**Hand-over after the visit: cage handling for a sleeper plant**

The buyer is an integrator who builds sleeper lines and fits our machine into one customer's hall. He needs an overhead gantry handling system, with the set-down place for the cages and the length of mould conveyor below it. Today two people lower and lock every reinforcing cage by hand. Volume is 12 systems a year. He supplies cabinet and fence.

**Given**
- Cage: 18 kg; two triangular trusses 2,400 mm long, 166 mm apart, each with two 10 mm top bars at 70 mm. Stirrup baskets sit 715 mm from the middle.
- Mould: 1,484 x 2,770 mm, 900 kg empty, arriving lengthwise at up to 0.2 m/s on rollers 565 mm high. Four lanes, 355 mm apart.
- Each lane catches a cage that arrives within 5 mm of its middle. A central tab locks it: quarter turn, up to 3.5 N m.
- 400 V three-phase, air at 6 bar.

**Targets**
- Payload 50 kg, for heavier cages later.
- A cage every 30 s, two shifts.
- Bay 8.0 x 4.8 m, 4.5 m high.
- While a cage is set down, the parked machine stands 1.2 m or more to the side of its middle, and its tool leaves 1.6 m free above the floor.
- At most 5.5 t without mould.
- Nothing drops when power or air fails. A stop button at every working place, to EN ISO 13849.
- Concrete dust and release oil, 5 to 40 °C.
- Floor anchors drilled only after line-up.
- A place under the line for the integrator's field unit: 350 x 700 mm, 40 kg.
- Cost to make: about 85,000 euros.

We are a special-machine builder with fabrication, machining, sheet-metal, paint and assembly shops. Subcontractors cast, forge, mould, extrude and heat-treat; the trade supplies motion, air and electrical parts.

---

### What moves, and how hard

My estimate for everything that travels is 900 kg: bridge with drives 380, carriers 150, rams 195, tool 125, payload 50. Of this, 370 kg also goes up and down.

From the set-down place to the farthest lane is 3.1 m. From there the bridge runs 4.9 m to its parking place beyond the tables, then 1.85 m back to the next cage. At 1 m/s, with ramps of 1 m/s², these three runs, 9.9 m in all, take 12.9 s. A switch holds the bridge to 0.25 m/s over the last 200 mm at either end; going in and out of both adds four times 0.5 s, which makes 14.9 s. Four vertical moves, 2.25 m in all at 0.5 m/s with the rise to parking height, take 6.5 s. Gripping and locking add about 3 s. That makes 24.4 s, so 30 s needs no faster drive if the next cage is set down within the 5.6 s left. Where that is too short, the bridge waits above the lane instead, its saddles at least 1.55 m from the cage's middle: two runs of 3.1 m with one slow end take 9.2 s, the whole cycle 18.7 s, and 11.3 s are left. Neither sum holds the mould change: a mould and its 85 mm pins make 2,855 mm, of which 2,645 mm at 0.2 m/s and the last 210 mm at a creep of 20 mm/s take 23.7 s, with the tool out of the lanes.

### One line for cage and lanes

The mould comes in across the bay and stops in a known place. If the cage lies parallel to the lanes and on the same centre line, the tool needs only travel and lift.

| Choice | Taken | Set aside, and why |
|---|---|---|
| Cross axis | None | A carriage along the bridge adds guides, drives and a chain; no target uses it, and it would add cost |
| Lifting | Two rams, 1,700 mm apart | With one ram, the same tool plate hangs 890 mm from its foot: 245 N x 890³ / 3EI = 4.6 mm droop from half the payload alone |
| Tool beam | Flat plate, 350 x 12.7 mm | A 100 x 100 x 5 tube is 48 times stiffer; 1 mm of height error between the rams would load their drives with 2.4 kN, against 50 N with the plate |
| Travel drive | Rack and pinion on each side | A toothed belt stretches over the whole bay and needs retensioning |
| Guide faces | Bars welded on, then milled | Milling the tube itself takes its unevenness out of a 9.5 mm wall |

### Frame: sized by stiffness

Four 254 mm square columns stand 6,600 by 3,600 mm apart. The length gives the bridge 4.95 m of travel: 3.1 m for the work, the rest for parking clear of the set-down place. The conveyor's middle stands 2,550 mm from the tables', which leaves 27.5 mm of travel beyond the fourth lane for lining up; at 2,570 mm only 7.5 mm would be left. Two ties join them across, and two runways lie on the ties.

- **Runway**, wall 9.53 mm: half the moving mass at midspan gives 4,500 N x 6,600³ / 48EI = 1.5 mm. This sag repeats, so it is taught in.
- **Bridge**, wall 7.94 mm: 520 kg hangs on it at 850 mm either side of the middle and bends it 0.2 mm.
- **Columns**: full peak braking, 8.6 kN over four, gives 2,150 N x 2,460 mm / 587,000 mm³ = 9 MPa at the foot.

Each runway is two 3,415 mm lengths, because our saw takes 6 m. The butt weld has a rib behind it. Push screws set each runway 4.5 mm either way to match the bridge.

### Drives and guides

| Axis | Needed | Available |
|---|---|---|
| Travel, two 1.5 kW servos, 10:1 | 900 kg x 1 m/s² = 0.9 kN plus friction | 4.8 N m x 10 x 0.95 / 31.8 mm = 1.43 kN each |
| Lift, two 2 kW servos, 20:1 | 370 kg x 9.81 / 2 = 1.8 kN each | 6.4 N m x 20 x 0.92 / 31.8 mm = 3.7 kN each |

Each lift motor has an 8 N m brake. Its static share is 2.9 N m, and one brake alone can still take both shares, 5.8 N m; the flexible plate then lets the other ram sink by about 1,815 N / 50 N/mm = 36 mm.

The rams stand 250 mm beside the bridge's middle, so the guide blocks on that side carry about 2.1 kN each and the others almost nothing. Size 30 rails carry the bridge and size 25 rails guide the rams. Slotted drive plates and push screws set the backlash.

The travel motors have no brakes. Four buffers are meant to take an unbraked run: 900 kg at 1 m/s brings 225 J to each of two, and I allow 280 J for the turning parts. The maker's rated energy for the 70 x 70 buffer has yet to be set against this. Welded blocks keep this thrust off the stops' screws.

### Holding, pressing and locking the cage

Four grippers close eight hooks under the top bars. Anvils enter between the bars with 0.4 mm of play and take the squeeze. At 50 kg each hook carries 61 N. Springs hold the jaws shut without air, and a detented valve keeps its state without power.

Six cylinders of 290 N press the cage down in the lane. A rotary cylinder then turns the tab through two pins: 5 N m against 3.5.

### Two tables instead of one long one

The cage spans two 900 mm square tables. Notched combs place the trusses, and clamps centre the stirrups but stop 0.5 mm short on each side, so they can't bend them. Each table can be lined up alone.

### Stopping a tonne of mould

Five rollers at 525 mm pitch carry the mould, and belts link them to one drum motor. It pulls 19 N m / 38 mm = 500 N. With four 50 kg cages the mould weighs 1,100 kg and brings 22 J at 0.2 m/s. A 59 J damper takes it over 15 mm, a mean of 1.5 kN. With the drum's pull that is 2 kN, which a sliding bolt leads into a fork and keeper, past the stop cylinder's rods.

A shelf of 420 x 830 mm across two low braces holds the field unit.

### Materials and processes at 12 a year

Tooling for castings can't pay back on two saddles a system. Stock tube and cut plate serve the cost aim.

| Family | Material | Process and what it asks |
|---|---|---|
| Columns, ties, runways, bridge, rams, tables | S235 tube | Sawn, welded; square ends, but mitred corners on the table frames |
| Guide seats, saddles, carrier plates | S235 bar and plate | Milled; seats, saddles and the carriers' back plates after welding and stress relief, with stock left on |
| Tool plate, gussets, lugs, feet | S235 plate | Laser-cut, drilled |
| Guards, trays, trough | S235 sheet | Laser-cut, folded; inside radius at least 1.25 thicknesses |
| Hooks, anvils | Wear steel 450 HB | Cut, holes finished |
| Rails, racks, servos, reducers, grippers, cylinders, chains, rollers | Bought | Standard sizes |

### Lines without joints

The integrator's cabinet plugs into a box on one column. From there every servo's cables run unbroken through the travel chain. Only limit switches and the earth meet in a terminal box under the bridge. A second chain takes one cable and one hose down to the tool.

### Building it in a strange hall

1. Set the columns on loose floor plates and plumb them with jack screws.
2. Dowel the ties, lay the runways, square the frame.
3. Fit rails, racks and stops, lower the bridge, and close each carrier round its ram.
4. Hang the tool, lay the chains, then insert the drives as units.
5. Line up tables and conveyor to the tool.
6. Drill the floor through the plates' free holes, anchor, teach.

For service, each drive comes out with its plate, and a guide roller comes out once its screw is drawn; one straight behind a roller lug needs its neighbour out first. A lift drive takes its brake out with it, so both rams must first be let down onto their lower buffers, clear of the tables and of any mould: 320 kg x 9.81 / 2 = 1.6 kN on each, or 0.8 MPa. They also rest there from step 3 until the drives are in.

### Check against the brief

| Target | Verdict |
|---|---|
| 50 kg | Calculated for plate, lift drives, bridge and runways; hooks and grippers to be load-tested |
| 30 s a cage, two shifts | 24.4 s calculated with parking beyond the tables, which leaves 5.6 s for setting down, or 11.3 s if the bridge waits above the lane; cycle to be tested; still to be worked out are how the mould change of at least 23.7 s fits between two cages, and the life of guides, racks and chains |
| Bay 8.0 x 4.8 x 4.5 m | Met: 7.10 x 4.24 m; ram tops at 4.02 m on the upper buffers |
| 1.6 m under the parked tool | Met: 1.80 m below the anvils |
| 1.2 m from the cage's middle | Met: 1.33 m sideways to the lift motors, with the bridge parked at the end of its travel beyond the tables |
| 5.5 t | Estimate 4.4 to 4.6 t; to be weighed |
| Within 5 mm of the lane | To be tested: the mould has 3 mm of play on each side, and I expect 0.4 mm from the gantry |
| Tab, 3.5 N m | Met: 5 N m |
| Mould at 0.2 m/s | Met: 22 J, or 30 J with the drum's pull over the 15 mm, against 59 J |
| No drop; stop buttons | Brakes, springs and detent fitted; buttons on a column, both tables and the conveyor; performance level to EN ISO 13849 to be worked out with the integrator's cabinet, then validation to be done |
| Dust and oil | Not yet met: guide blocks have scrapers, but racks and pinions are open and need covers or wipers, which aren't in the model yet; the bought parts' ratings for 5 to 40 °C are to be checked |
| Anchors last | Met |
| Field unit | Met: 420 x 830 mm; 1.7 mm sag at 40 kg |
| 85,000 euros | Not costed; served by the missing cross axis, stock tube, welded seats and bought drives |

Another weak spot remains: the two lift drives are joined only by their control and the flexible plate. The control must compare their encoders and stop both when they part; the permitted difference has to be worked out from the strength of plate and guides before release.

design.py (build123d, millimetres) builds the pieces and their assembly, and ends with product, the parts list, where each made piece names the folder of its shop programs. Part 1 of 4:

FILE: design.py
"""Four-column gantry robot that lays sleeper cages from two fixture tables into a mould on a conveyor."""
import math
from collections import defaultdict, namedtuple
from contextlib import contextmanager
from functools import cache

from build123d import *


def mirrored(*points):
    """The points and their mirror images about both axes."""
    return sorted({(i * x, j * y) for x, y in points for i in (-1, 1) for j in (-1, 1)})


def row(count, pitch):
    """Evenly spaced places about zero."""
    return [(k - (count - 1) / 2) * pitch for k in range(count)]


# ---- Stock and threads
T3, T5, T6, T8, T10, T13, T16, T19, T25 = 3.04, 4.76, 6.35, 7.94, 9.53, 12.7, 15.88, 19.05, 25.4  # inch plate
FACED = 18  # plate that is milled flat
Tube = namedtuple("Tube", "w h wall r")
COLUMN_TUBE = Tube(254, 254, T8, 24)
RUNWAY_TUBE = Tube(254, 254, T10, 24)
BRIDGE_TUBE = COLUMN_TUBE
TIE_TUBE = Tube(254, 152.4, T5, 14)
RAM_TUBE = Tube(152.4, 152.4, T6, 15)
TABLE_TUBE = Tube(82.55, 82.55, T6, 11)
BRACE_TUBE = Tube(50.8, 50.8, 3, 6)
CROSS_BAR_TUBE = BRACE_TUBE._replace(wall=T6, r=9)  # thick enough to tap
CROSS_TUBE = Tube(50.8, 127, 3, 6)
DUCT_TUBE = Tube(114.3, 76.2, 3, 6)
PITCH = {3: 0.5, 4: 0.7, 5: 0.8, 6: 1, 8: 1.25, 10: 1.5, 12: 1.75, 16: 2, 20: 2.5}  # ISO 261 coarse
CLEAR = {3: 3.2, 4: 4.5, 5: 5.5, 6: 6.6, 8: 9, 10: 11, 12: 13.5, 16: 17.5, 20: 22}  # ISO 273
SINK_D, SINK_DEPTH = 14, 8.5  # counterbore for ISO 4762 M8
PAD_SINK_D, PAD_SINK_DEPTH = 11, 6.5  # counterbore for ISO 4762 M6
WASHER = {8: (8.4, 16, 1.6), 10: (10.5, 20, 2)}  # ISO 7089, 300 HV
DOWEL_PLAY, DOWEL_TRAVEL = 0.02, 2  # slip fit on ISO 2338 m6 pins, and the second pin's travel in its slot
EDGE_BREAK = 0.5
HALF = COLUMN_TUBE.w / 2

# ---- Columns and ties
SPAN_X, SPAN_Y = 6600, 3600
FLOOR_PLATE, BASE_PLATE, HEAD_PLATE, CORNER = 495, 410, 350, 12
BASE_BOLTS = mirrored((170, 85), (85, 170))
JACK_SCREWS = mirrored((170, 170))
FLOOR_ANCHORS = mirrored((222, 222))
VENT = 40
COLUMN_Z, COLUMN_L = T25 + T19, 1949
Gusset = namedtuple("Gusset", "w h tip toe t")
FOOT_GUSSET = Gusset(72, 190, 22, 22, T19)
HEAD_GUSSET = Gusset(45, 130, 15, 15, T19)
HEAD_BOLTS = mirrored((150, 50), (150, 140))
HEAD_DOWELS, HEAD_DOWEL = [(150, 95), (-150, -95)], 12
CAP_Z = COLUMN_Z + COLUMN_L
TIE_Z, TIE_L = CAP_Z + 2 * T19, 3930
PUSH_BLOCK, PUSH_BLOCK_SCREWS, PUSH_RISE = (110, 46), mirrored((38, 0)), 16
GAUGE_PLAY = 4.5  # each way, by which a runway is set to the bridge
FOOT_WASHER = (17, 40, 6)  # DIN 7349 for M16

# ---- Runways; "out" counts from a runway's middle away from the bay
RUNWAY_Z = TIE_Z + TIE_TUBE.h + 2 * T19
RUNWAY_TOP = RUNWAY_Z + RUNWAY_TUBE.h
RUNWAY_HALF = 3415  # two lengths butt-welded, since the saw takes 6 m
RUNWAY_RIB = 233.5  # stands on the tube's floor, 1.4 smaller than its raw bore
PAD_TOP = RUNWAY_TOP + T13
Guide = namedtuple("Guide", "w h length holes screw sink sink_depth block_l block_w height block_holes")
X_GUIDE = Guide(28, 26, 6700, row(84, 80), 8, 14, 12, 97, 60, 42, mirrored((20, 20)))  # ISO 12090 size 30, low block
Z_GUIDE = Guide(23, 22, 1780, row(30, 60), 6, 11, 9, 84, 70, 36, mirrored((22.5, 28.5), (20, 0)))  # ISO 12090 size 25, flanged block
RAIL_OUT, BLOCK_X = 78, 162
X_SHIM, Z_SHIM = T3, 1.52  # nominal; chosen at fitting
MODULE, TEETH, TOOTH_PITCH, PRESSURE_ANGLE, BACKLASH = 3, 20, 10, 20, 0.2  # 200 mm a pinion turn
HELIX = math.acos(math.pi * MODULE / TOOTH_PITCH)
FLANK = math.tan(math.radians(PRESSURE_ANGLE)) / math.cos(HELIX)
PINION_R = TEETH * TOOTH_PITCH / (2 * math.pi)
RACK, RACK_SCREW_PITCH, RACK_SCREW_LINE = 29, 125, 17
X_RACK_L, X_RACK_OUT = 5500, 14
# A seat's finished bar, its milled face, and its free edge and shoulder from the line of screws; in short lengths
Seat = namedtuple("Seat", "w h face edge shoulder pitch screw screw_pitch")
X_RAIL_SEAT = Seat(34.925, 15.875, T13, -15, X_GUIDE.w / 2, 960, X_GUIDE.screw, 80)
Z_RAIL_SEAT = Seat(31.75, T13, T10, -14, Z_GUIDE.w / 2, 900, Z_GUIDE.screw, 60)
RACK_SEAT = Seat(31.75, 15.875, T13, -16, RACK - MODULE - RACK_SCREW_LINE, 500, 8, RACK_SCREW_PITCH)
SEAT_GAP, HEEL_CHAMFER = 10, 1.2
WELD_STOCK = 3.175  # left on seats and back plates until their beam is welded
STOP_X, STOP_BASE, STOP_FACE = 2910, 100, (70, 95)
STOP_GUSSET = Gusset(80, 78, 15, 10, T13)
STOP_SCREWS = [(x, y) for x in (36, 82) for y in (-34, 34)]
X_BUFFER, Z_BUFFER, BUFFER_RISE = (70, 70), (50, 40), 72  # an unbraked bridge brings 280 J to each X buffer
SHEAR_BLOCK = (80, 19.05)
STRIKER, STRIKER_RISE = (70, 60), 76
DOG, DOG_OUT, X_DOGS, SLOW_ZONE = (60, 19.05), -46, (-2210, 2810), 200

# ---- Bridge
BRIDGE_X, BRIDGE_L, X_RANGE = 1950, 3850, [-4550, 400]
SADDLE_Z = PAD_TOP + X_GUIDE.height + X_SHIM
BRIDGE_Z = SADDLE_Z + FACED
SADDLE_FROM, SADDLE_TO, SADDLE_W = -206, 464, 258
RIB, RIB_ROW = Gusset(75, 225, 22, 100, T10), row(4, RAIL_OUT)  # 5 mm fillets stay clear of the block screws between them
END_FRAME, END_WINDOW = BRIDGE_TUBE.w, 155
X_PINION, X_SWITCH = 300, 425  # from the bridge's middle
X_PINION_OUT = X_RACK_OUT - PINION_R
SWITCH_D, SWITCH_L, SWITCH_GAP = 12, 80, 2
DUCT_X, DUCT_Y, DUCT_L, GROMMET = 43, 205, 1450, (2, 15, 3)  # grommet: wall, sleeve, lip
TERMINAL_BOX, TERMINAL_Y, TERMINAL_SCREWS = (120, 240, 76), -1400, mirrored((45, 135))
TERMINAL_GLANDS, GLAND_L, STRIP_INSET = row(3, 20), 14, 30

# ---- Drives
DRIVE_PLATE, DRIVE_SCREWS, DRIVE_SLOT, PINION_WAY = (146, 190), mirrored((55, 76)), 12, 90
SPIGOT, REDUCER_FLANGE, REDUCER_SCREWS = 80, 110, mirrored((43, 43))
DRIVE_FACE = X_GUIDE.height + X_SHIM + FACED + T13  # the reducer's face above the rack's seat
SHAFT_D, PINION_Z, PINION_W, PINION_L, PINION_HUB = 25, 2, 28, 46, 50
KEY, KEY_DEPTH = (8, 7, 36), 4  # DIN 6885 for a 25 shaft
END_WASHER = (34, 4)
Servo = namedtuple("Servo", "flange length cap_d cap_l brake_l spigot circle shaft ratio reducer_l adapter torque efficiency")
X_SERVO = Servo(130, 150, 76, 50, 0, 110, 145, 22, 10, 170, 134, 4.8, 0.95)
Z_SERVO = Servo(100, 115, 80, 30, 45, 95, 115, 19, 20, 150, 112, 6.4, 0.92)
MOTOR_RPM, MOTOR_SHAFT_L = 3000, 50
HUB_SCREW = (17.5, 7, -22)  # head of the clamping hub's screw, from the motor's face

# ---- Carriers and rams
RAM_X, RAM_SPAN, RAM_L, Z_RANGE = BRIDGE_X + 250, 1700, 1955, [-320, 680]
RAM_HALF = RAM_TUBE.w / 2
TOOL_TOP = 1335
RAM_Z = TOOL_TOP + FACED
CARRIER_H, CARRIER_Z, BLOCK_Z = 400, BRIDGE_Z + 48, 150
CARRIER_IN = RAM_HALF + T10 + Z_GUIDE.height + Z_SHIM
CARRIER_BACK = BRIDGE_X + HALF - RAM_X
CARRIER_FRONT = RAM_HALF + T13 + X_GUIDE.height + X_SHIM
CARRIER_SCREWS = row(5, 85)
FIXTURE_HOLES = [(x, y) for x in (-70, 70) for y in (0, 150)]  # hold the back plate on the mill
Z_RACK_Y = MODULE - RACK / 2
Z_PINION = (Z_RACK_Y - PINION_R, 85)  # on the front plate
Z_SWITCH, Z_DOGS = (44, -140), (-720, 360)
Z_RACK_L, Z_RACK_MIDDLE = 1500, CARRIER_Z + Z_PINION[1] - 30 * TOOTH_PITCH
Z_RAIL_MIDDLE, Z_STOP = 962, RAM_L - 108  # up the ram
RAM_FOOT, RAM_FOOT_SCREWS = (200, 260), mirrored((68, 106))
RAM_DOWELS, RAM_DOWEL = [(36, 110), (-36, -110)], 10
RAM_GUSSET = Gusset(45, 62, 15, 12, T13)
RAM_LUG, RAM_LUG_X, Z_UP_STOP = (82, 38.1), 42, 715  # the upward buffer, and the lift at which it meets its pad
RAM_LUG_REACH = CARRIER_IN + FACED / 2 - RAM_HALF
BUFFER_PAD, BUFFER_PAD_SCREWS = (94, 44), mirrored((37, 0))

# ---- Energy chains: lower and upper count the hinged links before and after the bend
Chain = namedtuple("Chain", "pitch h w bend lower upper")
X_CHAIN = Chain(80, 50, 170, 6, 29, 3)
Z_CHAIN = Chain(50, 35, 100, 5, 4, 8)
CHAIN_PIN, CHAIN_PLAY, CHAIN_SIDE, CHAIN_LID, CHAIN_WALL = 10, 0.3, 10, 3, 5
X_CHAIN_Y, X_CHAIN_BEND, X_CHAIN_LYING, X_CHAIN_END = -2105, 2665, 3570, 95
X_CHAIN_Z = RUNWAY_Z + T3 + X_CHAIN.h / 2
X_CHAIN_RISE, Z_CHAIN_RISE = (c.pitch / math.tan(math.pi / 2 / c.bend) for c in (X_CHAIN, Z_CHAIN))
X_CHAIN_FROM = X_CHAIN_BEND - X_CHAIN.lower * X_CHAIN.pitch - X_CHAIN_LYING
X_CHAIN_TO = X_CHAIN_BEND - X_CHAIN.upper * X_CHAIN.pitch
X_CHAIN_SCREWS, Z_CHAIN_SCREWS = (mirrored((15, (c.w - CHAIN_SIDE) / 2)) for c in (X_CHAIN, Z_CHAIN))
X_CHAIN_FIXED, X_CHAIN_TOWED = 600, 52  # screws, from the start of each end piece
TRAY_FROM, TRAY_L, TRAY_W, TRAY_LIP, TRAY_INSIDE = -2790, 1840, 184, 30, 95
TRAY_BRACKET, TRAY_BRACKETS = (100, 400), row(11, 540)
TOW_ARM, TOW_SPACER, TOW_X, TOW_OUT, TOW_SCREWS = (76, 410), (76, 140), 418, 55, mirrored((0, 40))
Z_CHAIN_Y, Z_CHAIN_BEND, Z_CHAIN_END = -RAM_SPAN / 2 + CARRIER_IN + FACED + 20, 2890, 80
Z_CHAIN_FROM = Z_CHAIN_BEND - Z_CHAIN.lower * Z_CHAIN.pitch - Z_CHAIN_END
Z_CHAIN_TO = Z_CHAIN_BEND - Z_CHAIN.upper * Z_CHAIN.pitch
Z_CHAIN_FIXED, Z_CHAIN_STANDING = 28, 1060
TROUGH, TROUGH_GAP, TROUGH_WINDOW, TROUGH_WINDOW_Z = (114, 50, 1545), 10, (70, 36), 30
TROUGH_Y = Z_CHAIN_Y + Z_CHAIN_RISE + Z_CHAIN.h / 2 + TROUGH_GAP + T3
TROUGH_FOOT, TROUGH_FOOT_Y, TROUGH_SCREWS = (170, 90), TROUGH_Y - TROUGH[1] / 2, mirrored((71, 32))

# ---- Tool
TOOL_PLATE, TOOL_Z = (350, 2280), TOOL_TOP - T13
TOOL_SLOT, TOOL_SLOT_AT = (50, 170), (-85, -185)
Air = namedtuple("Air", "bore stroke w t length plate screw")
SMALL, LARGE = Air(25, 50, 96, 42, 100, 16, 6), Air(40, 50, 144, 63, 110, 24, 8)  # guided cylinders
AIR_BAR, PRESS_STROKE = 6, 44  # the pressers meet the cage before their stroke ends
PISTON_SWITCH, PISTON_SWITCH_AT = (6, 30, 5), (-14.5, 72)  # beside a cylinder's ports
TRUSS_X, TRUSS_L, TRUSS_W, TRUSS_H, TRUSS_PITCH, TOP_BAR, APEX_BAR = 83, 2400, 70, 95, 200, 10, 12
CAGE_DEPTH = SMALL.length + SMALL.plate + T13 + PRESS_STROKE + TOP_BAR / 2  # top bars under the tool plate
CAGE_Z = TOOL_Z - CAGE_DEPTH
APEX_Z = CAGE_Z - TRUSS_H - APEX_BAR / 2
STIRRUP_Y, STIRRUP_L, STIRRUP_H, STIRRUP_HOOPS, WIRE = 715, 570, 130, row(4, 180), 6
STIRRUP_WIRE_X = TRUSS_X + (TRUSS_W + TOP_BAR + WIRE) / 2 + 4
GRIPPER, GRIPPERS, GRIPPER_SCREWS = (150, 60, 60), mirrored((TRUSS_X, 1020)), mirrored((55, 20))
JAW_X, JAW_W, JAW_STROKE, JAW_RESERVE, JAW_DEPTH = 45, 20, 17, 3, 84
JAW_SCREWS, JAW_DOWELS, JAW_DOWEL = mirrored((0, 14)), mirrored((9, 0)), 5
HOOK_HEAD, HOOK_SHANK, HOOK_LIP = (32, 44), 11, (10, 9)
HOOK_BORE, HOOK_SLOT = JAW_DOWEL + 0.02, 6  # slip fit on ISO 2338 m6 pins; the slot's length
ANVIL_W, ANVIL_NOSE, ANVIL_DEPTH, ANVIL_SCREWS = TRUSS_W - TOP_BAR - 0.4, (12, 20), 22, mirrored((18, 0))
STIRRUP_PRESSERS, END_PRESSERS = mirrored((128, STIRRUP_Y)), mirrored((0, 1100))
STIRRUP_PAD, END_PAD = (90, 44), (260, 40)
ROTARY, ROTARY_SCREWS, ROTARY_FACE, DISC_SCREWS = (65, 117, 48), mirrored((22, 45)), 58, mirrored((0, 20))
DISC_D, DISC_FLATS, TURNER_PINS = 116, 96, [(30, -32), (-30, 32)]
PIN_D, PIN_L, PIN_HOLE, PIN_LEAD = 15.875, 110, 16.2, 3
VALVES, VALVES_AT, VALVE_SCREWS, VALVE_WINDOW = (84, 180), (108, 0), mirrored((30, 80)), (66, 130)
EYE_BRACKET, EYE_Y, EYE_DEPTH, EYE_SCREWS, EYE_L = (85, 120, 70), (-170, -430), 110, mirrored((20, 0)), 50
EYE_REACH = TOOL_PLATE[0] / 2 + T5 - TRUSS_X - TRUSS_W / 2
TOOL_BOX, TOOL_BOX_AT, TOOL_BOX_WALL = (115, 170, 58), (15, 225), 3
TOOL_BOX_SCREWS, LID_SCREWS, LID_T, SENSOR_WAY = mirrored((36, 68)), mirrored((50, 77)), 6, (0, 64)
BOARD, BOARD_T, BOARD_Z, BOARD_SCREWS = (100, 84), 1.6, 11, mirrored((44, 35))
BOX_ENTRIES, BOX_LEADS, BOX_ENTRY_Z, SENSOR_SLOT, SENSOR_LEADS = (-14, 24), (10, 7), 18, (50, 20), row(7, 6.5)
INPUT_HUB, INPUT_HUB_Y, INPUT_HUB_SCREWS, INPUT_PORTS, INPUT_PLUG = (30, 150, 26), 560, mirrored((21, 0)), row(7, 18), 12

# ---- Connector box and dump valve on the first column, and the stop stations
CONNECTOR_BOX, CONNECTOR_Z, CONNECTOR_SCREWS, BOX_PLATE = (150, 240, 90), 1400, mirrored((55, 155)), (160, 440)
SOCKETS = [(26, 34, row(4, 34)), (17, 64, row(6, 23))]  # diameter, height and places: motors; encoders, switches and tool
MOUNTING_PAD, MOUNTING_SCREWS = (110, 50), mirrored((44, 0))
STATION_BOX, DUMP_VALVE, DUMP_VALVE_AT, GUARD_STATION = (68, 68, 50), (70, 110, 70), (-40, -450), (-1250, 650)

# ---- Lines through the X chain, from the runway outward: diameter, and column and tier where they cross the saddle
Trunk = namedtuple("Trunk", "d column tier")
TRUNKS = {"air": Trunk(10, 0, 3), "near X power": Trunk(10, 0, 4), "near Z power": Trunk(10, 0, 2), "far Z power": Trunk(10, 0, 1),
          "far X power": Trunk(10, 0, 0), "earth": Trunk(4, 1, 0), "tool": Trunk(10, 1, 5), "switches": Trunk(7, 1, 1),
          "far X encoder": Trunk(7, 1, 2), "far Z encoder": Trunk(7, 1, 3), "near Z encoder": Trunk(7, 1, 4), "near X encoder": Trunk(7, 1, 6)}
TRUNK_PITCH, TRUNK_ENTRY_Z = 12.4, 45
TRUNK_LANES = dict(zip(TRUNKS, row(len(TRUNKS), -TRUNK_PITCH)))
TRUNK_ENTRIES = dict(zip(list(TRUNKS)[1:], row(len(TRUNKS) - 1, TRUNK_PITCH)))
TRUNK_COLUMNS, TRUNK_TIERS, TRUNK_DIVES = (230, 213), range(32, 105, 12), (-1165, -1235)  # between ribs and drive, and where they go under
SWITCH_ROW, SIGNAL_ROW, POWER_ROW, BRIDGE_LANES, LEAD_PITCH = 18, 34, 50, (0, 14, 28, 44), 14  # under the bridge

# ---- Cable clips and earth screws
CLIP_W, CLIP_T, CLIP_TAB, EARTH_LUG_L, EARTH_RISE, GROMMET_GRIP = 12, 1, 9, 22, 3.2, 0.4
TOOTHED_WASHER = (6.4, 11, 0.7)  # DIN 6797 for M6
CLIP_PAD, CLIP_PAD_AT = (190, 50), (-3020, -1860)
TRUNK_CLAMP, TRUNK_CLAMP_SCREWS = (186, 20, 22), mirrored((84, 0))
COLUMN_EARTH, BRIDGE_EARTH, DECK_EARTH, DECK_CLIP, DRUM_LEAD = (0, -205), (-85, TERMINAL_Y), (250, 555), (250, 595), 7

# ---- Fixture tables
TABLE_X, TABLE_Y, TABLE, LEG_Z, LEG_L = -510, 765, 900, T16 + T13, 859
LEG_AT = (TABLE - TABLE_TUBE.w) / 2
TABLE_FLOOR, TABLE_FOOT, TABLE_FOOT_SCREWS = 205, 150, mirrored((56, 56))
TABLE_ANCHORS, TABLE_JACKS = mirrored((85, 85)), [(58, 28), (-58, -28)]
LEG_GUSSET = Gusset(28, 50, 8, 8, T6)
FRAME_Z = LEG_Z + LEG_L
TABLE_TOP = FRAME_Z + TABLE_TUBE.h
HANGER_L = 185
CLAMP_Y, CLAMP_X, CLAMP_BASE, CLAMP_BASE_SCREWS = 150, 430, (150, 120), mirrored((62, 0))
RAIL_SCREWS = [(y + x, 0) for y in (-CLAMP_Y, CLAMP_Y) for x, _ in CLAMP_BASE_SCREWS]
LOCATOR_SCREWS = RAIL_SCREWS[::3]
CLAMP_PLAY = 0.5  # left beside the stirrup when the clamps reach the ends of their strokes
PUSHER, PUSHER_RISE = (CLAMP_X - SMALL.length - SMALL.plate - SMALL.stroke - STIRRUP_WIRE_X - WIRE / 2 - CLAMP_PLAY, 58, 64), 42
LOCATOR_STRIP, LOCATOR_H, POST, POST_X = (470, 70), 138, (50.8, 38.1), 157
COMB_H, COMB_FOOT = 168, 9  # the horns cradle the top bars
CROSS_BAR_Y, BAR_REST_W, NOTCH_FOOT, NOTCH_H, NOTCH_ANGLE = 290, 220, 12, 16, 20
CROSS_BAR_TOP = TABLE_TOP - 16
LIFT_PLATE, LIFT_UPRIGHT = (110, 295), (100, 275)
LIFT_Z = CAGE_Z - STIRRUP_H - WIRE / 2 - 1 - T13 - SMALL.length - SMALL.plate
TABLE_VALVE, TABLE_VALVE_X, TABLE_VALVE_SCREWS = (100, 56, 90), -265, mirrored((60, 0))
CABLE_TIE, CABLE_TIE_ROOM, CABLE_TIE_Z = (4.8, 1.2), 20, (82, 800)

# ---- Conveyor
CONVEYOR_X, CONVEYOR_L, CONVEYOR_W = 2040, 3230, 1740
CHANNEL = (127, 63.5, T6)
WEB_X = CONVEYOR_W / 2 - CHANNEL[1]
STATIONS = (-1550, -390, 770, 1550)
STUB_Z, STUB_L, BRACE_Z, LEVELLER = 55, 285, 105, (120, 100, 10)
LEVELLER_OUT, LEVELLER_ANCHORS = 15, [(60, -32), (60, 32)]  # outside leg, beam and guard
BEAM_Z = STUB_Z + STUB_L
DECK_Z, DECK_W, DECK_L = BEAM_Z + CHANNEL[0], 290, CONVEYOR_L / 2  # decks and guards in two lengths for the 2.5 m laser
MOULD_EYES, MOULD_EYE_RISE = [(255, -576), (255, -365)], 18  # mould at the stop, and creep from 210 before it
DECK_TOP = DECK_Z + T13
GUARD, GUARD_SCREWS, GUARD_SEAM = (118, 248), row(4, 440), -255
STOP_GUARD, SHORT_GUARD = (-DECK_L / 2, GUARD_SEAM), (GUARD_SEAM, DECK_L / 2)  # along the first deck
GUIDE_ROLLER_D, GUIDE_ROLLER_X, GUIDE_AXLE, GUIDE_ROLLERS = 60, 775, 10, row(20, 80)
ROLLER_D, ROLLER_L, AXLE_L, ROLLER_Z, ROLLER_PITCH, LUG = 76, 1400, 1440, 527, 525, (60, 68)
ROLLERS = row(5, ROLLER_PITCH)
BELT, BELT_D, BELT_X, GROOVE_DEPTH, GROOVE_ANGLE = (9.7, 6), 74, (640, 665), 11, 34  # ISO 4183 and 4184 section Z
TAKE_UP, AXLE_D, AXLE_FLATS, AXLE_FLAT_L = 10, 20, 14, 9  # the idlers' slots, each way; the drum motor's shaft ends
DRUM_GLAND_X, DRUM_GLAND_L = -(ROLLER_L + AXLE_L) / 4, 30  # at the end without belts
SHELF, SHELF_X = (420, 830), -520

# ---- Mould and its stop
MOULD, MOULD_SKID, MOULD_Z = (1448, 2770, 310), (1484, 30), ROLLER_Z + ROLLER_D / 2
LANES, LANE_W, LANE_DEPTH, DROP, LIFT_CLEAR = row(4, 355), 340, 55, 246, 120
CAVITY, CAVITY_DEPTH, END_PORT, PORT_Z, MOULD_PIN_X, MOULD_PIN_Z = (290, 820), 280, (130, 62), 95, 355, 145
MOULD_FRAME, MOULD_WALL, SKID_SOLE = 10, 5.5, 10
TAB, TAB_TURN, TURNER_TURN = (24, 130, 12), 90, 106  # the pins come down 10 clear of the tab, and lose 16 degrees
TAB_SPRING, TAB_HEAD, TAB_PEG = (19.2, 24, 7), (24, 4), 10
TAB_SHOULDER, TAB_LIFT = 18.5, 2  # the pin's shoulder centres the spring and ends the tab's lift
TAB_Z = CAGE_Z - DROP + TOP_BAR / 2 + 0.1
STOP_Y, STOP_SHELF, STOP_SHELF_X, STOP_SHELF_Y = -1298, (250, 230), -915, -1330
SHELF_TONGUE, SHELF_TONGUE_AT = (144, 136), (112, -122)  # carries the fork
SHELF_PLATE, SHELF_SCREWS, SHELF_RIBS = (STOP_SHELF[1], 160), mirrored((95, 0), (95, 45)), row(2, 120)
SHELF_GUSSET, BACK_GUSSET = Gusset(140, 145, 15, 12, T10), Gusset(95, 80, 15, 10, T10)
STOP_JAW, STOP_JAW_RISE, STOP_GAP = (62, 145, 90), 16, (10, 1)
STOP_BOLT, BOLT_PLAY = (170, 25.4, 76.2), 0.15  # the play is set by shifting cylinder and jaw on their screws
KEEPER_RELIEF = 2  # at the cheek that the mould's thrust doesn't load
STOP_FORK, FORK_X, FORK_NOTCH, KEEPER, KEEPER_X = Gusset(88, 92, 55, 60, T13), -742, (50, 40), (60, 104), -835
DAMPER_D, DAMPER_L, DAMPER_STROKE, DAMPER_X, DAMPER_NOSE = 20, 73, 15, -702, 7  # M20 x 1.5
FINE = {SWITCH_D: 1, DAMPER_D: 1.5}


# ======== Features that many pieces share; those that return nothing work inside the builder that calls them
UP, DOWN, RIGHT, LEFT, FAR, NEAR = (0, 0, 1), (0, 0, -1), (1, 0, 0), (-1, 0, 0), (0, 1, 0), (0, -1, 0)
STANDING = (Align.CENTER, Align.CENTER, Align.MIN)


def holes(d, points, face=Plane.XY, depth=None):
    with Locations(face), Locations(*points):
        Hole(d / 2, depth)


def blind_threads(size, points, face, depth):
    holes(size, points, face, depth)
    holes(round(size - PITCH[size] + 0.01, 1), points, face, depth + 4 * PITCH[size])


def counterbores(points, top):
    with Locations(Plane.XY.offset(top)), Locations(*points):
        CounterBoreHole(CLEAR[8] / 2, SINK_D / 2, SINK_DEPTH)


def break_edges(p, *sides):
    """Chamfers outline and windows of the outermost faces on those sides; without sides, of both faces of a plate."""
    faces = [face for side in sides or (UP, DOWN) for face in p.faces().group_by(Axis((0, 0, 0), side))[-1]]
    chamfer([edge for face in faces for edge in face.edges() if not edge.is_closed], EDGE_BREAK)


def slab(w, h, z0, z1, points=((0, 0),), mode=Mode.ADD):
    with Locations(*[(x, y, z0) for x, y in points]):
        Box(w, h, z1 - z0, align=STANDING, mode=mode)


def rod(d, z0, z1, points=((0, 0),), mode=Mode.ADD):
    with Locations(*[(x, y, z0) for x, y in points]):
        Cylinder(d / 2, z1 - z0, align=STANDING, mode=mode)


def cropped(w, h, corner):
    """A rectangle with its corners cut off."""
    x, y = w / 2, h / 2
    half = [(x, corner - y), (x, y - corner), (x - corner, y), (corner - x, y)]
    Polygon(*half, *[(-a, -b) for a, b in half], align=None)


def dowel_slot(d, dowels):
    """Lies on the second dowel and points at the first: it sets the angle, and takes up the scatter of their distance."""
    (a, b), (x, y) = dowels
    with Locations((x, y)):
        SlotCenterToCenter(DOWEL_TRAVEL, d + DOWEL_PLAY, rotation=math.degrees(math.atan2(y - b, x - a)))


def hollow_section(t):
    RectangleRounded(t.w, t.h, t.r)
    RectangleRounded(t.w - 2 * t.wall, t.h - 2 * t.wall, t.r - t.wall, mode=Mode.SUBTRACT)


def around(centres, points):
    return [(a + x, b + y) for a, b in centres for x, y in points]


def swapped(points):
    return [(y, x) for x, y in points]


def tube(section, length, across=Plane.XY):
    """Hollow section: upright from z = 0, or lying about the origin."""
    with BuildPart() as p:
        with BuildSketch(across):
            hollow_section(section)
        extrude(amount=length) if across == Plane.XY else extrude(amount=length / 2, both=True)
    return p.part


def gusset(g):
    with BuildPart() as p:
        with BuildSketch():
            Polygon((0, 0), (g.w, 0), (g.w, g.toe), (g.tip, g.h), (0, g.h), align=None)
        extrude(amount=g.t)
    return p.part


def bend_radius(t):
    return math.ceil(1.25 * t)


def folded(flat, upright, length, t):
    """An angle folded from sheet along y; its outer corner is the origin, its legs lie along +x and +z."""
    with BuildPart() as p:
        with BuildSketch(Plane.XZ) as s:
            Polygon((0, 0), (flat, 0), (flat, t), (t, t), (t, upright), (0, upright), align=None)
            fillet(s.vertices().sort_by_distance((t, t))[0], bend_radius(t))
            fillet(s.vertices().sort_by_distance((0, 0))[0], bend_radius(t) + t)
        extrude(amount=length / 2, both=True)
    return p.part


def channel(length):
    """Upright from z = 0, its back on y = 0."""
    web, flange, wall = CHANNEL
    with BuildPart() as p:
        with BuildSketch():
            Rectangle(web, flange, align=(Align.CENTER, Align.MIN))
            with Locations((0, wall)):
                Rectangle(web - 2 * wall, flange, align=(Align.CENTER, Align.MIN), mode=Mode.SUBTRACT)
        extrude(amount=length)
    return p.part


def seat_strip(s):
    """Bar with a reference shoulder. Each length is stitch-welded on as plain bar; the beam is straightened to ISO 13920 class E and
    stress-relieved, and all its seats are milled and tapped in line, their height taken from the tube's highest point.
    The drills' run-out in the tube's wall is left out."""
    with BuildPart() as p:
        with BuildSketch(Plane.YZ):
            Polygon((s.edge, 0), (s.edge + s.w, 0), (s.edge + s.w, s.h), (s.shoulder, s.h), (s.shoulder, s.face), (s.edge, s.face), align=None)
        extrude(amount=(s.pitch - SEAT_GAP) / 2, both=True)
        holes(s.screw, [(x, 0) for x in row(s.pitch // s.screw_pitch, s.screw_pitch)])
    return p.part


def flat_bar(length, width, thickness):
    with BuildPart() as p:
        with BuildSketch():
            Rectangle(length, width)
        extrude(amount=thickness)
    return p.part


def rack_screws(length, y=RACK_SCREW_LINE):
    return [(x, y) for x in row(length // RACK_SCREW_PITCH, RACK_SCREW_PITCH)]


def cylinder_screws(c):
    """A guided cylinder's holes: in its base, through its side (x, z), and in its front plate."""
    x = c.w * 5 / 24
    return mirrored((x, c.t / 2 - 8)), [(a, c.length * b) for a in (-x, x) for b in (0.25, 0.75)], mirrored((x, 0))


def truss_notches(bottom, width, height):
    """Two V notches with the slope of the trusses' sides."""
    foot, mouth = width / 2, width / 2 + height * math.tan(math.radians(NOTCH_ANGLE))
    with Locations((-TRUSS_X, bottom), (TRUSS_X, bottom)):
        Polygon((-foot, 0), (foot, 0), (mouth, height), (-mouth, height), align=None, mode=Mode.SUBTRACT)


# ======== Columns and ties
@cache
def make_floor_plate():
    with BuildPart() as p:
        with BuildSketch():
            cropped(FLOOR_PLATE, FLOOR_PLATE, CORNER)
        extrude(amount=T25)
        break_edges(p)
        holes(20, BASE_BOLTS)
        holes(CLEAR[16], FLOOR_ANCHORS)
    return p.part


@cache
def make_base_plate():
    with BuildPart() as p:
        with BuildSketch():
            cropped(BASE_PLATE, BASE_PLATE, CORNER)
            Circle(VENT / 2, mode=Mode.SUBTRACT)
        extrude(amount=T19)
        break_edges(p)
        holes(CLEAR[20], BASE_BOLTS)
        holes(16, JACK_SCREWS)
    return p.part


@cache
def make_column():
    return tube(COLUMN_TUBE, COLUMN_L)


@cache
def make_foot_gusset():
    return gusset(FOOT_GUSSET)


@cache
def make_head_gusset():
    return gusset(HEAD_GUSSET)


@cache
def make_column_cap():
    with BuildPart() as p:
        with BuildSketch():
            cropped(HEAD_PLATE, HEAD_PLATE, CORNER)
        extrude(amount=T19)
        break_edges(p)
        holes(CLEAR[16], HEAD_BOLTS)
        holes(HEAD_DOWEL, HEAD_DOWELS)
    return p.part


@cache
def make_box_plate():
    with BuildPart() as p:
        with BuildSketch():
            RectangleRounded(*BOX_PLATE, 6)
        extrude(amount=T10)
        break_edges(p)
        holes(6, CONNECTOR_SCREWS + [COLUMN_EARTH])
    return p.part


@cache
def make_mounting_pad():
    with BuildPart() as p:
        with BuildSketch():
            RectangleRounded(*MOUNTING_PAD, 5)
        extrude(amount=T10)
        holes(6, MOUNTING_SCREWS)
    return p.part


@cache
def make_tie():
    return tube(TIE_TUBE, TIE_L, Plane.XZ)


@cache
def make_tie_cap():
    with BuildPart() as p:
        with BuildSketch():
            RectangleRounded(TIE_TUBE.w, TIE_TUBE.h, TIE_TUBE.r)
        extrude(amount=T6)
        holes(7, [(0, 14 - TIE_TUBE.h / 2)])  # vent
    return p.part


@cache
def make_tie_seat():
    with BuildPart() as p:
        with BuildSketch():
            cropped(HEAD_PLATE, HEAD_PLATE, CORNER)
        extrude(amount=T19)
        break_edges(p)
        holes(16, HEAD_BOLTS)
        holes(HEAD_DOWEL + DOWEL_PLAY, HEAD_DOWELS[:1])
        with BuildSketch():
            dowel_slot(HEAD_DOWEL, HEAD_DOWELS)
        extrude(amount=T19, mode=Mode.SUBTRACT)
    return p.part


@cache
def make_runway_seat():
    with BuildPart() as p:
        with BuildSketch():
            cropped(HEAD_PLATE, HEAD_PLATE + 2 * GAUGE_PLAY, CORNER)
        extrude(amount=T19)
        break_edges(p)
        holes(16, swapped(HEAD_BOLTS))
        blind_threads(8, PUSH_BLOCK_SCREWS, Plane((0, HEAD_PLATE / 2 + GAUGE_PLAY, T19 / 2), (1, 0, 0), (0, 1, 0)), 16)
    return p.part


@cache
def make_push_block():
    with BuildPart() as p:
        with BuildSketch():
            with Locations((0, PUSH_RISE / 2)):
                cropped(*PUSH_BLOCK, 8)
        extrude(amount=T13)
        holes(CLEAR[8], PUSH_BLOCK_SCREWS)
        holes(10, [(0, PUSH_RISE)])
    return p.part


# ======== Runways
@cache
def make_runway_half():
    with BuildPart() as p:
        with BuildSketch(Plane.YZ):
            hollow_section(RUNWAY_TUBE)
        extrude(amount=RUNWAY_HALF)
        holes(8, around([(STOP_X, 0)], STOP_SCREWS), Plane.XY.offset(HALF), 2 * RUNWAY_TUBE.wall)
    return p.part


@cache
def make_runway_rib():  # backs the butt weld
    with BuildPart() as p:
        with BuildSketch():
            cropped(RUNWAY_RIB, RUNWAY_RIB, 16)
            Circle(VENT, mode=Mode.SUBTRACT)
        extrude(amount=T13)
    return p.part


@cache
def make_runway_cap():
    with BuildPart() as p:
        with BuildSketch():
            RectangleRounded(RUNWAY_TUBE.w, RUNWAY_TUBE.h, RUNWAY_TUBE.r / 2)
        extrude(amount=T6)
        break_edges(p)
        holes(7, [(0, 18 - HALF)])  # vent
    return p.part


@cache
def make_runway_foot():
    with BuildPart() as p:
        with BuildSketch():
            cropped(HEAD_PLATE, HEAD_PLATE, CORNER)
        extrude(amount=T19)
        break_edges(p)
        holes(16 + 2 * GAUGE_PLAY, swapped(HEAD_BOLTS))
    return p.part


@cache
def make_x_rail_seat():
    return seat_strip(X_RAIL_SEAT)


@cache
def make_x_rack_seat():
    return seat_strip(RACK_SEAT)


@cache
def make_switch_dog():
    return flat_bar(*DOG, T10)


@cache
def make_zone_dog():
    return flat_bar(DOG[0] + SLOW_ZONE, DOG[1], T10)


@cache
def make_shear_block():  # takes an X stop's thrust off its screws
    return flat_bar(*SHEAR_BLOCK, T13)


@cache
def make_stop_base():
    with BuildPart() as p:
        with BuildSketch():
            RectangleRounded(STOP_BASE, STOP_BASE, 5, align=(Align.MIN, Align.CENTER))
        extrude(amount=T13)
        holes(CLEAR[8], STOP_SCREWS)
    return p.part


@cache
def make_stop_face():
    with BuildPart() as p:
        with BuildSketch() as s:
            Rectangle(*STOP_FACE, align=(Align.CENTER, Align.MIN))
            chamfer(s.vertices().group_by(Axis.Y)[-1], 10)
        extrude(amount=T13)
        holes(10, [(0, BUFFER_RISE - T13)])
    return p.part


@cache
def make_stop_gusset():
    return gusset(STOP_GUSSET)


@cache
def make_tray_bracket():
    with BuildPart() as p:
        with BuildSketch():
            RectangleRounded(*TRAY_BRACKET, 4)
        extrude(amount=T8)
        break_edges(p)
    return p.part


@cache
def make_clip_pad():
    with BuildPart() as p:
        with BuildSketch():
            RectangleRounded(*CLIP_PAD, 5)
        extrude(amount=T10)
        holes(6, TRUNK_CLAMP_SCREWS)
    return p.part


@cache
def make_chain_tray():
    with BuildPart() as p:
        add(folded(TRAY_W, TRAY_LIP, TRAY_L, T3))
        break_edges(p, UP, RIGHT, NEAR, FAR)
        holes(CLEAR[5], around([(TRAY_INSIDE, X_CHAIN_FROM + X_CHAIN_FIXED - TRAY_FROM - TRAY_L / 2)], swapped(X_CHAIN_SCREWS)))
    return p.part


# ======== Bridge
@cache
def make_bridge_tube():
    with BuildPart() as p:
        with BuildSketch(Plane.XZ):
            hollow_section(BRIDGE_TUBE)
        extrude(amount=BRIDGE_L / 2, both=True)
        holes(6, around([(DUCT_X, TERMINAL_Y)], TERMINAL_SCREWS) + [BRIDGE_EARTH], Plane.XY.offset(-HALF), 2 * BRIDGE_TUBE.wall)
    return p.part


@cache
def make_bridge_end():
    with BuildPart() as p:
        with BuildSketch():
            RectangleRounded(END_FRAME, END_FRAME, 5)
            RectangleRounded(END_WINDOW, END_WINDOW, 5, mode=Mode.SUBTRACT)
        extrude(amount=T8)
        break_edges(p)
    return p.part


@cache
def make_saddle():
    """+y is out. The undersides of both saddles are milled in one plane, and drilled, after the bridge is welded and stress-relieved."""
    with BuildPart() as p:
        with BuildSketch():
            with Locations(((SADDLE_FROM + SADDLE_TO) / 2, 0)):
                cropped(SADDLE_TO - SADDLE_FROM, SADDLE_W, 6)
        extrude(amount=FACED)
        break_edges(p)
        holes(CLEAR[8], around(mirrored((BLOCK_X, RAIL_OUT)), X_GUIDE.block_holes))
        holes(PINION_WAY, [(X_PINION, X_PINION_OUT)])
        holes(8, around([(X_PINION, X_PINION_OUT)], DRIVE_SCREWS) + around([(TOW_X, TOW_OUT)], TOW_SCREWS))
        holes(SWITCH_D, [(X_SWITCH, DOG_OUT)])
        blind_threads(8, PUSH_BLOCK_SCREWS, Plane((X_PINION, -SADDLE_W / 2, FACED / 2), (1, 0, 0), (0, -1, 0)), 16)
    return p.part


@cache
def make_near_saddle():
    with BuildPart() as p:
        add(make_saddle())
        mirror(about=Plane.XZ, mode=Mode.REPLACE)
    return p.part


@cache
def make_striker():
    with BuildPart() as p:
        with BuildSketch():
            RectangleRounded(*STRIKER, 5)
        extrude(amount=T10)
    return p.part


def block_shim(g, thickness):
    with BuildPart() as p:
        with BuildSketch():
            RectangleRounded(g.block_l - 16, g.block_w + 8, 3)
        extrude(amount=thickness)
        holes(CLEAR[8], g.block_holes)
    return p.part


@cache
def make_x_shim():
    return block_shim(X_GUIDE, X_SHIM)


@cache
def make_z_shim():
    return block_shim(Z_GUIDE, Z_SHIM)


@cache
def make_saddle_rib():
    return gusset(RIB)


@cache
def make_cable_duct():
    return tube(DUCT_TUBE, DUCT_L, Plane.XZ)


@cache
def make_tow_spacer():
    with BuildPart() as p:
        with BuildSketch():
            cropped(*TOW_SPACER, 6)
        extrude(amount=T25)
        holes(CLEAR[8], TOW_SCREWS)
    return p.part


@cache
def make_tow_arm():
    reach = X_CHAIN_Y + SPAN_Y / 2 + TOW_OUT
    with BuildPart() as p:
        with BuildSketch():
            with Locations((0, reach - X_CHAIN.w / 2)):
                RectangleRounded(*TOW_ARM, 4, align=(Align.CENTER, Align.MIN))
        extrude(amount=T8)
        break_edges(p)
        holes(CLEAR[8], TOW_SCREWS)
        holes(CLEAR[5], around([(X_CHAIN_TO - X_CHAIN_TOWED - BRIDGE_X - TOW_X, reach)], X_CHAIN_SCREWS))
    return p.part


@cache
def make_drive_plate():
    """The counterbores face the saddle; the slots set the pinion's backlash."""
    with BuildPart() as p:
        with BuildSketch():
            cropped(*DRIVE_PLATE, 6)
            with Locations(*DRIVE_SCREWS):
                SlotOverall(DRIVE_SLOT, CLEAR[8], rotation=90, mode=Mode.SUBTRACT)
        extrude(amount=T13)
        holes(SPIGOT, [(0, 0)])  # H7 for the reducer's spigot
        counterbores(REDUCER_SCREWS, T13)
    return p.part


@cache
def make_end_washer():
    with BuildPart() as p:
        with BuildSketch():
            Circle(END_WASHER[0] / 2)
        extrude(amount=END_WASHER[1])
        chamfer(p.edges().sort_by(Axis.Z)[-1], EDGE_BREAK)
        holes(CLEAR[8], [(0, 0)])
    return p.part


# ======== Carriers and rams
@cache
def make_carrier_back():
    """The long edges of both back plates are milled parallel after the bridge is welded and stress-relieved."""
    with BuildPart() as p:
        with BuildSketch():
            Rectangle(CARRIER_H, 2 * CARRIER_IN)
        extrude(amount=T19)
        break_edges(p, LEFT, RIGHT)
        holes(CLEAR[8], swapped(FIXTURE_HOLES))
        for side in (-1, 1):
            blind_threads(8, [(z, 0) for z in CARRIER_SCREWS], Plane((0, side * CARRIER_IN, T19 / 2), (1, 0, 0), (0, side, 0)), 19)
    return p.part


def side_screws():
    """On a carrier's side plate, x up and y away from the bridge: into the guide blocks, and into the back plate."""
    return around(mirrored((BLOCK_Z, 0)), Z_GUIDE.block_holes), [(z, CARRIER_BACK + T19 / 2) for z in CARRIER_SCREWS]


@cache
def make_carrier_side():
    with BuildPart() as p:
        with BuildSketch():
            with Locations((0, CARRIER_BACK)):
                Rectangle(CARRIER_H, CARRIER_FRONT - CARRIER_BACK, align=(Align.CENTER, Align.MIN))
        extrude(amount=FACED)
        break_edges(p)
        counterbores(sum(side_screws(), []), FACED)
        holes(5, around([(Z_CHAIN_FROM + Z_CHAIN_FIXED - CARRIER_Z, 0)], Z_CHAIN_SCREWS))
        blind_threads(8, [(z, 0) for z in CARRIER_SCREWS], Plane((0, CARRIER_FRONT, FACED / 2), (1, 0, 0), (0, 1, 0)), 19)
        blind_threads(6, BUFFER_PAD_SCREWS, Plane((-CARRIER_H / 2, RAM_LUG_X, FACED / 2), (0, 1, 0), (-1, 0, 0)), 12)
    return p.part


@cache
def make_buffer_pad():
    with BuildPart() as p:
        with BuildSketch():
            RectangleRounded(*BUFFER_PAD, 5)
        extrude(amount=T10)
        holes(CLEAR[6], BUFFER_PAD_SCREWS)
    return p.part


@cache
def make_ram_lug():
    with BuildPart() as p:
        with BuildSketch():
            Rectangle(*RAM_LUG, align=(Align.MIN, Align.CENTER))
        extrude(amount=T19)
        holes(10, [(RAM_LUG_REACH, 0)])
    return p.part


def front_screws():
    return mirrored(*[(z, CARRIER_IN + FACED / 2) for z in CARRIER_SCREWS])


@cache
def make_carrier_front():
    """x runs down the ram."""
    pinion, switch = ((-z, y) for y, z in (Z_PINION, Z_SWITCH))
    with BuildPart() as p:
        with BuildSketch():
            Rectangle(CARRIER_H, 2 * (CARRIER_IN + FACED))
        extrude(amount=FACED)
        break_edges(p)
        counterbores(front_screws(), FACED)
        holes(PINION_WAY, [pinion])
        holes(8, around([pinion], DRIVE_SCREWS))
        holes(SWITCH_D, [switch])
        blind_threads(8, PUSH_BLOCK_SCREWS, Plane((pinion[0], -CARRIER_IN - FACED, FACED / 2), (1, 0, 0), (0, -1, 0)), 16)
    return p.part


@cache
def make_ram():
    with BuildPart() as p:
        with BuildSketch():
            hollow_section(RAM_TUBE)
        extrude(amount=RAM_L)
        break_edges(p, UP)
        holes(CLEAR[8], STOP_SCREWS, Plane((-RAM_HALF, 0, Z_STOP), (0, 0, 1), (-1, 0, 0)), 2 * RAM_TUBE.wall)
    return p.part


@cache
def make_z_rail_seat():
    return seat_strip(Z_RAIL_SEAT)


@cache
def make_z_rack_seat():
    return seat_strip(RACK_SEAT)


@cache
def make_ram_foot():
    with BuildPart() as p:
        with BuildSketch():
            cropped(*RAM_FOOT, CORNER)
        extrude(amount=FACED)
        break_edges(p)
        holes(CLEAR[12] + 1, RAM_FOOT_SCREWS)
        holes(RAM_DOWEL + DOWEL_PLAY, RAM_DOWELS[:1])
        with BuildSketch():
            dowel_slot(RAM_DOWEL, RAM_DOWELS)
        extrude(amount=FACED, mode=Mode.SUBTRACT)
    return p.part


@cache
def make_ram_gusset():
    return gusset(RAM_GUSSET)


# ======== Tool
@cache
def make_tool_plate():
    rams, base = mirrored((0, RAM_SPAN / 2)), cylinder_screws(SMALL)[0]
    with BuildPart() as p:
        with BuildSketch():
            cropped(*TOOL_PLATE, CORNER)
            with Locations(TOOL_SLOT_AT):
                SlotOverall(*TOOL_SLOT[::-1], rotation=90, mode=Mode.SUBTRACT)
            with Locations(VALVES_AT):
                RectangleRounded(*VALVE_WINDOW, 7, mode=Mode.SUBTRACT)
            with Locations(*around([TOOL_BOX_AT], [SENSOR_WAY])):
                SlotOverall(52, 22, mode=Mode.SUBTRACT)
        extrude(amount=T13)
        break_edges(p)
        holes(12, around(rams, RAM_FOOT_SCREWS))
        holes(RAM_DOWEL, around(rams[:1], RAM_DOWELS))  # the far foot finds its place in its wide holes
        holes(CLEAR[6], around(GRIPPERS, GRIPPER_SCREWS) + around(END_PRESSERS, base) + around(STIRRUP_PRESSERS, swapped(base)) + ROTARY_SCREWS)
        holes(6, around([VALVES_AT], VALVE_SCREWS))
        blind_threads(6, around([(y, 0) for y in EYE_Y], EYE_SCREWS), Plane((-TOOL_PLATE[0] / 2, 0, T13 / 2), (0, 1, 0), (-1, 0, 0)), 14)
        holes(8, around([(0, TROUGH_FOOT_Y)], TROUGH_SCREWS))
        holes(4, around([TOOL_BOX_AT], TOOL_BOX_SCREWS) + around([(0, INPUT_HUB_Y)], INPUT_HUB_SCREWS))
    return p.part


Z_CHAIN_HELD = Z_CHAIN_TO - Z_CHAIN_STANDING + Z_CHAIN_FIXED


@cache
def make_chain_trough():
    """Backs and flanks the Z chain's standing run; y runs up from its foot."""
    (w, flange, length), r = TROUGH, bend_radius(T3)
    with BuildPart() as p:
        with BuildSketch(Plane.XZ):
            with Locations((0, flange)):
                hollow_section(Tube(w, 2 * flange, T3, r + T3))
            Rectangle(w, flange, align=(Align.CENTER, Align.MIN), mode=Mode.INTERSECT)
        extrude(amount=-length)
        with BuildSketch():
            with Locations((0, TROUGH_WINDOW_Z)):
                RectangleRounded(*TROUGH_WINDOW, 10)
        extrude(amount=T3, mode=Mode.SUBTRACT)
        chamfer(p.edges(Select.LAST).filter_by(Axis.Z, reverse=True), EDGE_BREAK)
        break_edges(p, UP, FAR)
        holes(CLEAR[5], around([(0, Z_CHAIN_HELD - TOOL_TOP - T10)], swapped(Z_CHAIN_SCREWS)))
    return p.part


@cache
def make_trough_foot():
    with BuildPart() as p:
        with BuildSketch():
            RectangleRounded(*TROUGH_FOOT, 5)
        extrude(amount=T10)
        holes(CLEAR[8], TROUGH_SCREWS)
    return p.part

@cache
def make_hook():
    """y runs down from the screws; the lip points to -x and passes under a top bar.
    A reamed hole on one dowel places it; a slot on the other sets its angle and takes up the scatter of their distance."""
    (w, h), (lip, thick) = HOOK_HEAD, HOOK_LIP
    face, seat = (TRUSS_W + TOP_BAR) / 2 - JAW_X, CAGE_DEPTH + TOP_BAR / 2 - JAW_DEPTH
    back = face + HOOK_SHANK
    with BuildPart() as p:
        with BuildSketch() as s:
            Polygon((-w / 2, -h / 2), (w / 2, -h / 2), (w / 2, h / 2), (back, seat - h / 2), (back, seat + thick), (face - lip / 2, seat + thick),
                    (face - lip, seat + thick / 2), (face - lip, seat), (face, seat), (face, seat - h), (-w / 2, h / 2), align=None)
            fillet(s.vertices().sort_by_distance((face, seat))[0], 3)
            with Locations(JAW_DOWELS[1]):
                SlotOverall(HOOK_SLOT, HOOK_BORE, mode=Mode.SUBTRACT)
        extrude(amount=T10)
        holes(CLEAR[6], JAW_SCREWS)
        holes(HOOK_BORE, JAW_DOWELS[:1])
    return p.part


@cache
def make_anvil():
    """Enters between a truss's top bars, centres them and takes the hooks' squeeze; y runs down from the screws."""
    half, top, heel, (lead, nose) = ANVIL_W / 2, -12, CAGE_DEPTH - ANVIL_DEPTH + 3, ANVIL_NOSE
    with BuildPart() as p:
        with BuildSketch():
            side = [(half, top), (half, heel), (half - lead, heel + nose)]
            Polygon(*side, *[(-x, y) for x, y in side[::-1]], align=None)
        extrude(amount=T10)
        holes(CLEAR[6], ANVIL_SCREWS)
    return p.part


def cylinder_pad(size):
    with BuildPart() as p:
        with BuildSketch():
            RectangleRounded(*size, 6)
        extrude(amount=T13)
        with Locations(Plane.XY.offset(T13)), Locations(*cylinder_screws(SMALL)[2]):
            CounterBoreHole(CLEAR[6] / 2, PAD_SINK_D / 2, PAD_SINK_DEPTH)
    return p.part


@cache
def make_stirrup_pad():
    return cylinder_pad(STIRRUP_PAD)


@cache
def make_end_pad():
    return cylinder_pad(END_PAD)


@cache
def make_turner_disc():
    with BuildPart() as p:
        with BuildSketch():
            Circle(DISC_D / 2)
            Rectangle(DISC_FLATS, 2 * DISC_D, mode=Mode.INTERSECT)
        extrude(amount=T13)
        holes(CLEAR[6], DISC_SCREWS)
        holes(PIN_HOLE, TURNER_PINS)
    return p.part


@cache
def make_turner_pin():
    with BuildPart() as p:
        with BuildSketch():
            Circle(PIN_D / 2)
        extrude(amount=PIN_L)
        chamfer(p.edges().sort_by(Axis.Z)[-1], PIN_LEAD)
    return p.part


@cache
def make_sensor_bracket():
    with BuildPart() as p:
        add(folded(*EYE_BRACKET, T5))
        holes(CLEAR[6], around([(0, EYE_DEPTH)], EYE_SCREWS), Plane.YZ)
        holes(SWITCH_D, [(EYE_REACH, 0)])
    return p.part


@cache
def make_tool_board():
    with BuildPart() as p:
        with BuildSketch():
            Rectangle(*BOARD)
        extrude(amount=BOARD_T)
        holes(CLEAR[3], BOARD_SCREWS)
    return p.part


# ======== Fixture tables
@cache
def make_table_floor_plate():
    with BuildPart() as p:
        with BuildSketch():
            cropped(TABLE_FLOOR, TABLE_FLOOR, CORNER)
        extrude(amount=T16)
        holes(10, TABLE_FOOT_SCREWS)
        holes(CLEAR[10], TABLE_ANCHORS)
    return p.part


@cache
def make_table_foot():
    with BuildPart() as p:
        with BuildSketch():
            cropped(TABLE_FOOT, TABLE_FOOT, 8)
            Circle(VENT / 2, mode=Mode.SUBTRACT)
        extrude(amount=T13)
        holes(CLEAR[10], TABLE_FOOT_SCREWS)
        holes(8, TABLE_JACKS)
    return p.part


@cache
def make_table_leg():
    return tube(TABLE_TUBE, LEG_L)


@cache
def make_leg_gusset():
    return gusset(LEG_GUSSET)


@cache
def make_table_rail():
    """Mitred at both ends; -y is the outside."""
    long, short, half = TABLE / 2, TABLE / 2 - TABLE_TUBE.w, TABLE_TUBE.w / 2
    with BuildPart() as p:
        with BuildSketch(Plane.YZ):
            hollow_section(TABLE_TUBE)
        extrude(amount=long, both=True)
        with BuildSketch():
            Polygon((-long - 1, -half - 1), (long + 1, -half - 1), (short - 1, half + 1), (1 - short, half + 1), align=None)
        extrude(amount=TABLE_TUBE.h, both=True, mode=Mode.INTERSECT)
        holes(6, RAIL_SCREWS, Plane.XY.offset(half), 2 * TABLE_TUBE.wall)
    return p.part


@cache
def make_table_hanger():
    return tube(TABLE_TUBE, HANGER_L)


@cache
def make_table_beam():
    with BuildPart() as p:
        add(tube(TABLE_TUBE, TABLE, Plane.YZ))
        break_edges(p, LEFT, RIGHT)
    return p.part


@cache
def make_beam_cap():
    with BuildPart() as p:
        with BuildSketch():
            RectangleRounded(TABLE_TUBE.w - T6, TABLE_TUBE.h - T6, TABLE_TUBE.r - T6 / 2)
        extrude(amount=T3)
        holes(4, [(0, 12 - TABLE_TUBE.h / 2)])  # vent
    return p.part


@cache
def make_cross_bar():
    with BuildPart() as p:
        with BuildSketch(Plane.YZ):
            hollow_section(CROSS_BAR_TUBE)
        extrude(amount=TABLE / 2 - TABLE_TUBE.w, both=True)
        holes(6, around([(TABLE_VALVE_X, 0)], TABLE_VALVE_SCREWS), Plane.XY.offset(BRACE_TUBE.h / 2), 2 * CROSS_BAR_TUBE.wall)
    return p.part


@cache
def make_bar_rest():
    seat = APEX_Z - CROSS_BAR_TOP
    with BuildPart() as p:
        with BuildSketch():
            Rectangle(BAR_REST_W, seat + NOTCH_H, align=(Align.CENTER, Align.MIN))
            truss_notches(seat, NOTCH_FOOT, NOTCH_H)
            with Locations((0, seat + NOTCH_H)):
                RectangleRounded(BAR_REST_W / 2, 1.5 * seat, 10, mode=Mode.SUBTRACT)
        extrude(amount=T8)
    return p.part


@cache
def make_locator_strip():
    with BuildPart() as p:
        with BuildSketch():
            RectangleRounded(*LOCATOR_STRIP, 5)
        extrude(amount=T10)
        break_edges(p)
        holes(CLEAR[6], LOCATOR_SCREWS)
    return p.part


@cache
def make_locator_comb():
    seat = APEX_Z - TABLE_TOP - T10
    with BuildPart() as p:
        with BuildSketch():
            Rectangle(2 * POST_X - POST[0], COMB_H, align=(Align.CENTER, Align.MIN))
            truss_notches(seat, COMB_FOOT, COMB_H - seat)
            with Locations((0, LOCATOR_H / 2)):
                Trapezoid(100, LOCATOR_H - 36, 74, mode=Mode.SUBTRACT)
        extrude(amount=T13)
        break_edges(p)
    return p.part


@cache
def make_locator_post():
    with BuildPart() as p:
        with BuildSketch():
            Rectangle(*POST)
        extrude(amount=LOCATOR_H)
    return p.part


@cache
def make_clamp_base():
    """y points to the table's middle."""
    with BuildPart() as p:
        with BuildSketch():
            with Locations((0, LEG_AT - CLAMP_X + SMALL.length / 4)):
                cropped(*CLAMP_BASE, 6)
        extrude(amount=T19)
        holes(CLEAR[6], CLAMP_BASE_SCREWS)
        holes(6, around([(0, LEG_AT - CLAMP_X)], cylinder_screws(SMALL)[1]))
    return p.part


@cache
def make_pusher():
    with BuildPart() as p:
        add(folded(*PUSHER, T6))
        holes(CLEAR[6], around([(0, PUSHER_RISE)], cylinder_screws(SMALL)[2]), Plane.YZ)
    return p.part


@cache
def make_lift_upright():
    with BuildPart() as p:
        with BuildSketch() as s:
            Rectangle(*LIFT_UPRIGHT, align=(Align.CENTER, Align.MIN))
            chamfer(s.vertices().group_by(Axis.Y)[-1], 8)
        extrude(amount=T13)
        holes(6, around([(0, LIFT_Z - FRAME_Z + HANGER_L)], cylinder_screws(SMALL)[1]))
    return p.part


@cache
def make_lift_plate():
    with BuildPart() as p:
        add(cylinder_pad(LIFT_PLATE))
        break_edges(p)
    return p.part


# ======== Conveyor
@cache
def make_conveyor_beam():
    with BuildPart() as p:
        add(channel(CONVEYOR_L))
        break_edges(p, UP, DOWN)
    return p.part


@cache
def make_conveyor_leg():
    return channel(STUB_L)


@cache
def make_leg_plate():
    with BuildPart() as p:
        with BuildSketch():
            RectangleRounded(CHANNEL[1], CHANNEL[0], 2)
        extrude(amount=T13)
        holes(16, [(0, 0)])
    return p.part


@cache
def make_cross_beam():
    return tube(CROSS_TUBE, 2 * WEB_X, Plane.YZ)


@cache
def make_leg_brace():
    return tube(BRACE_TUBE, 2 * WEB_X, Plane.YZ)


@cache
def make_conveyor_shelf():
    with BuildPart() as p:
        with BuildSketch():
            RectangleRounded(*SHELF, 6)
        extrude(amount=T6)
        break_edges(p)
    return p.part


@cache
def make_deck():
    """x runs inward from the outer edge."""
    with BuildPart() as p:
        with BuildSketch():
            Rectangle(DECK_W, DECK_L, align=(Align.MIN, Align.CENTER))
        extrude(amount=T13)
        break_edges(p)
        holes(GUIDE_AXLE, [(CONVEYOR_W / 2 - GUIDE_ROLLER_X, y) for y in GUIDE_ROLLERS])
        holes(SWITCH_D, MOULD_EYES)
        holes(6, [DECK_EARTH, DECK_CLIP])
        blind_threads(6, [(y, 0) for y in GUARD_SCREWS], Plane((0, 0, T13 / 2), (0, 1, 0), (-1, 0, 0)), 14)
    return p.part


def guard(start, end, screws):
    """A length of guard between two places along its deck; it is folded upside down, so y runs against the deck's."""
    middle = (start + end) / 2
    with BuildPart() as p:
        add(folded(*GUARD, end - start - 2, T5))
        break_edges(p, UP, RIGHT, NEAR, FAR)
        holes(GUIDE_AXLE + 2, [(CONVEYOR_W / 2 + T5 - GUIDE_ROLLER_X, middle - y) for y in GUIDE_ROLLERS if start < y < end])
        size, points = screws
        holes(CLEAR[size], [(middle - y, z) for y, z in points if start < y < end], Plane.YZ)
    return p.part


GUARD_FIXING = (6, [(y, GUARD[1] - T13) for y in GUARD_SCREWS])


@cache
def make_side_guard():
    return guard(-DECK_L / 2, DECK_L / 2, GUARD_FIXING)


@cache
def make_short_guard():
    return guard(*SHORT_GUARD, GUARD_FIXING)
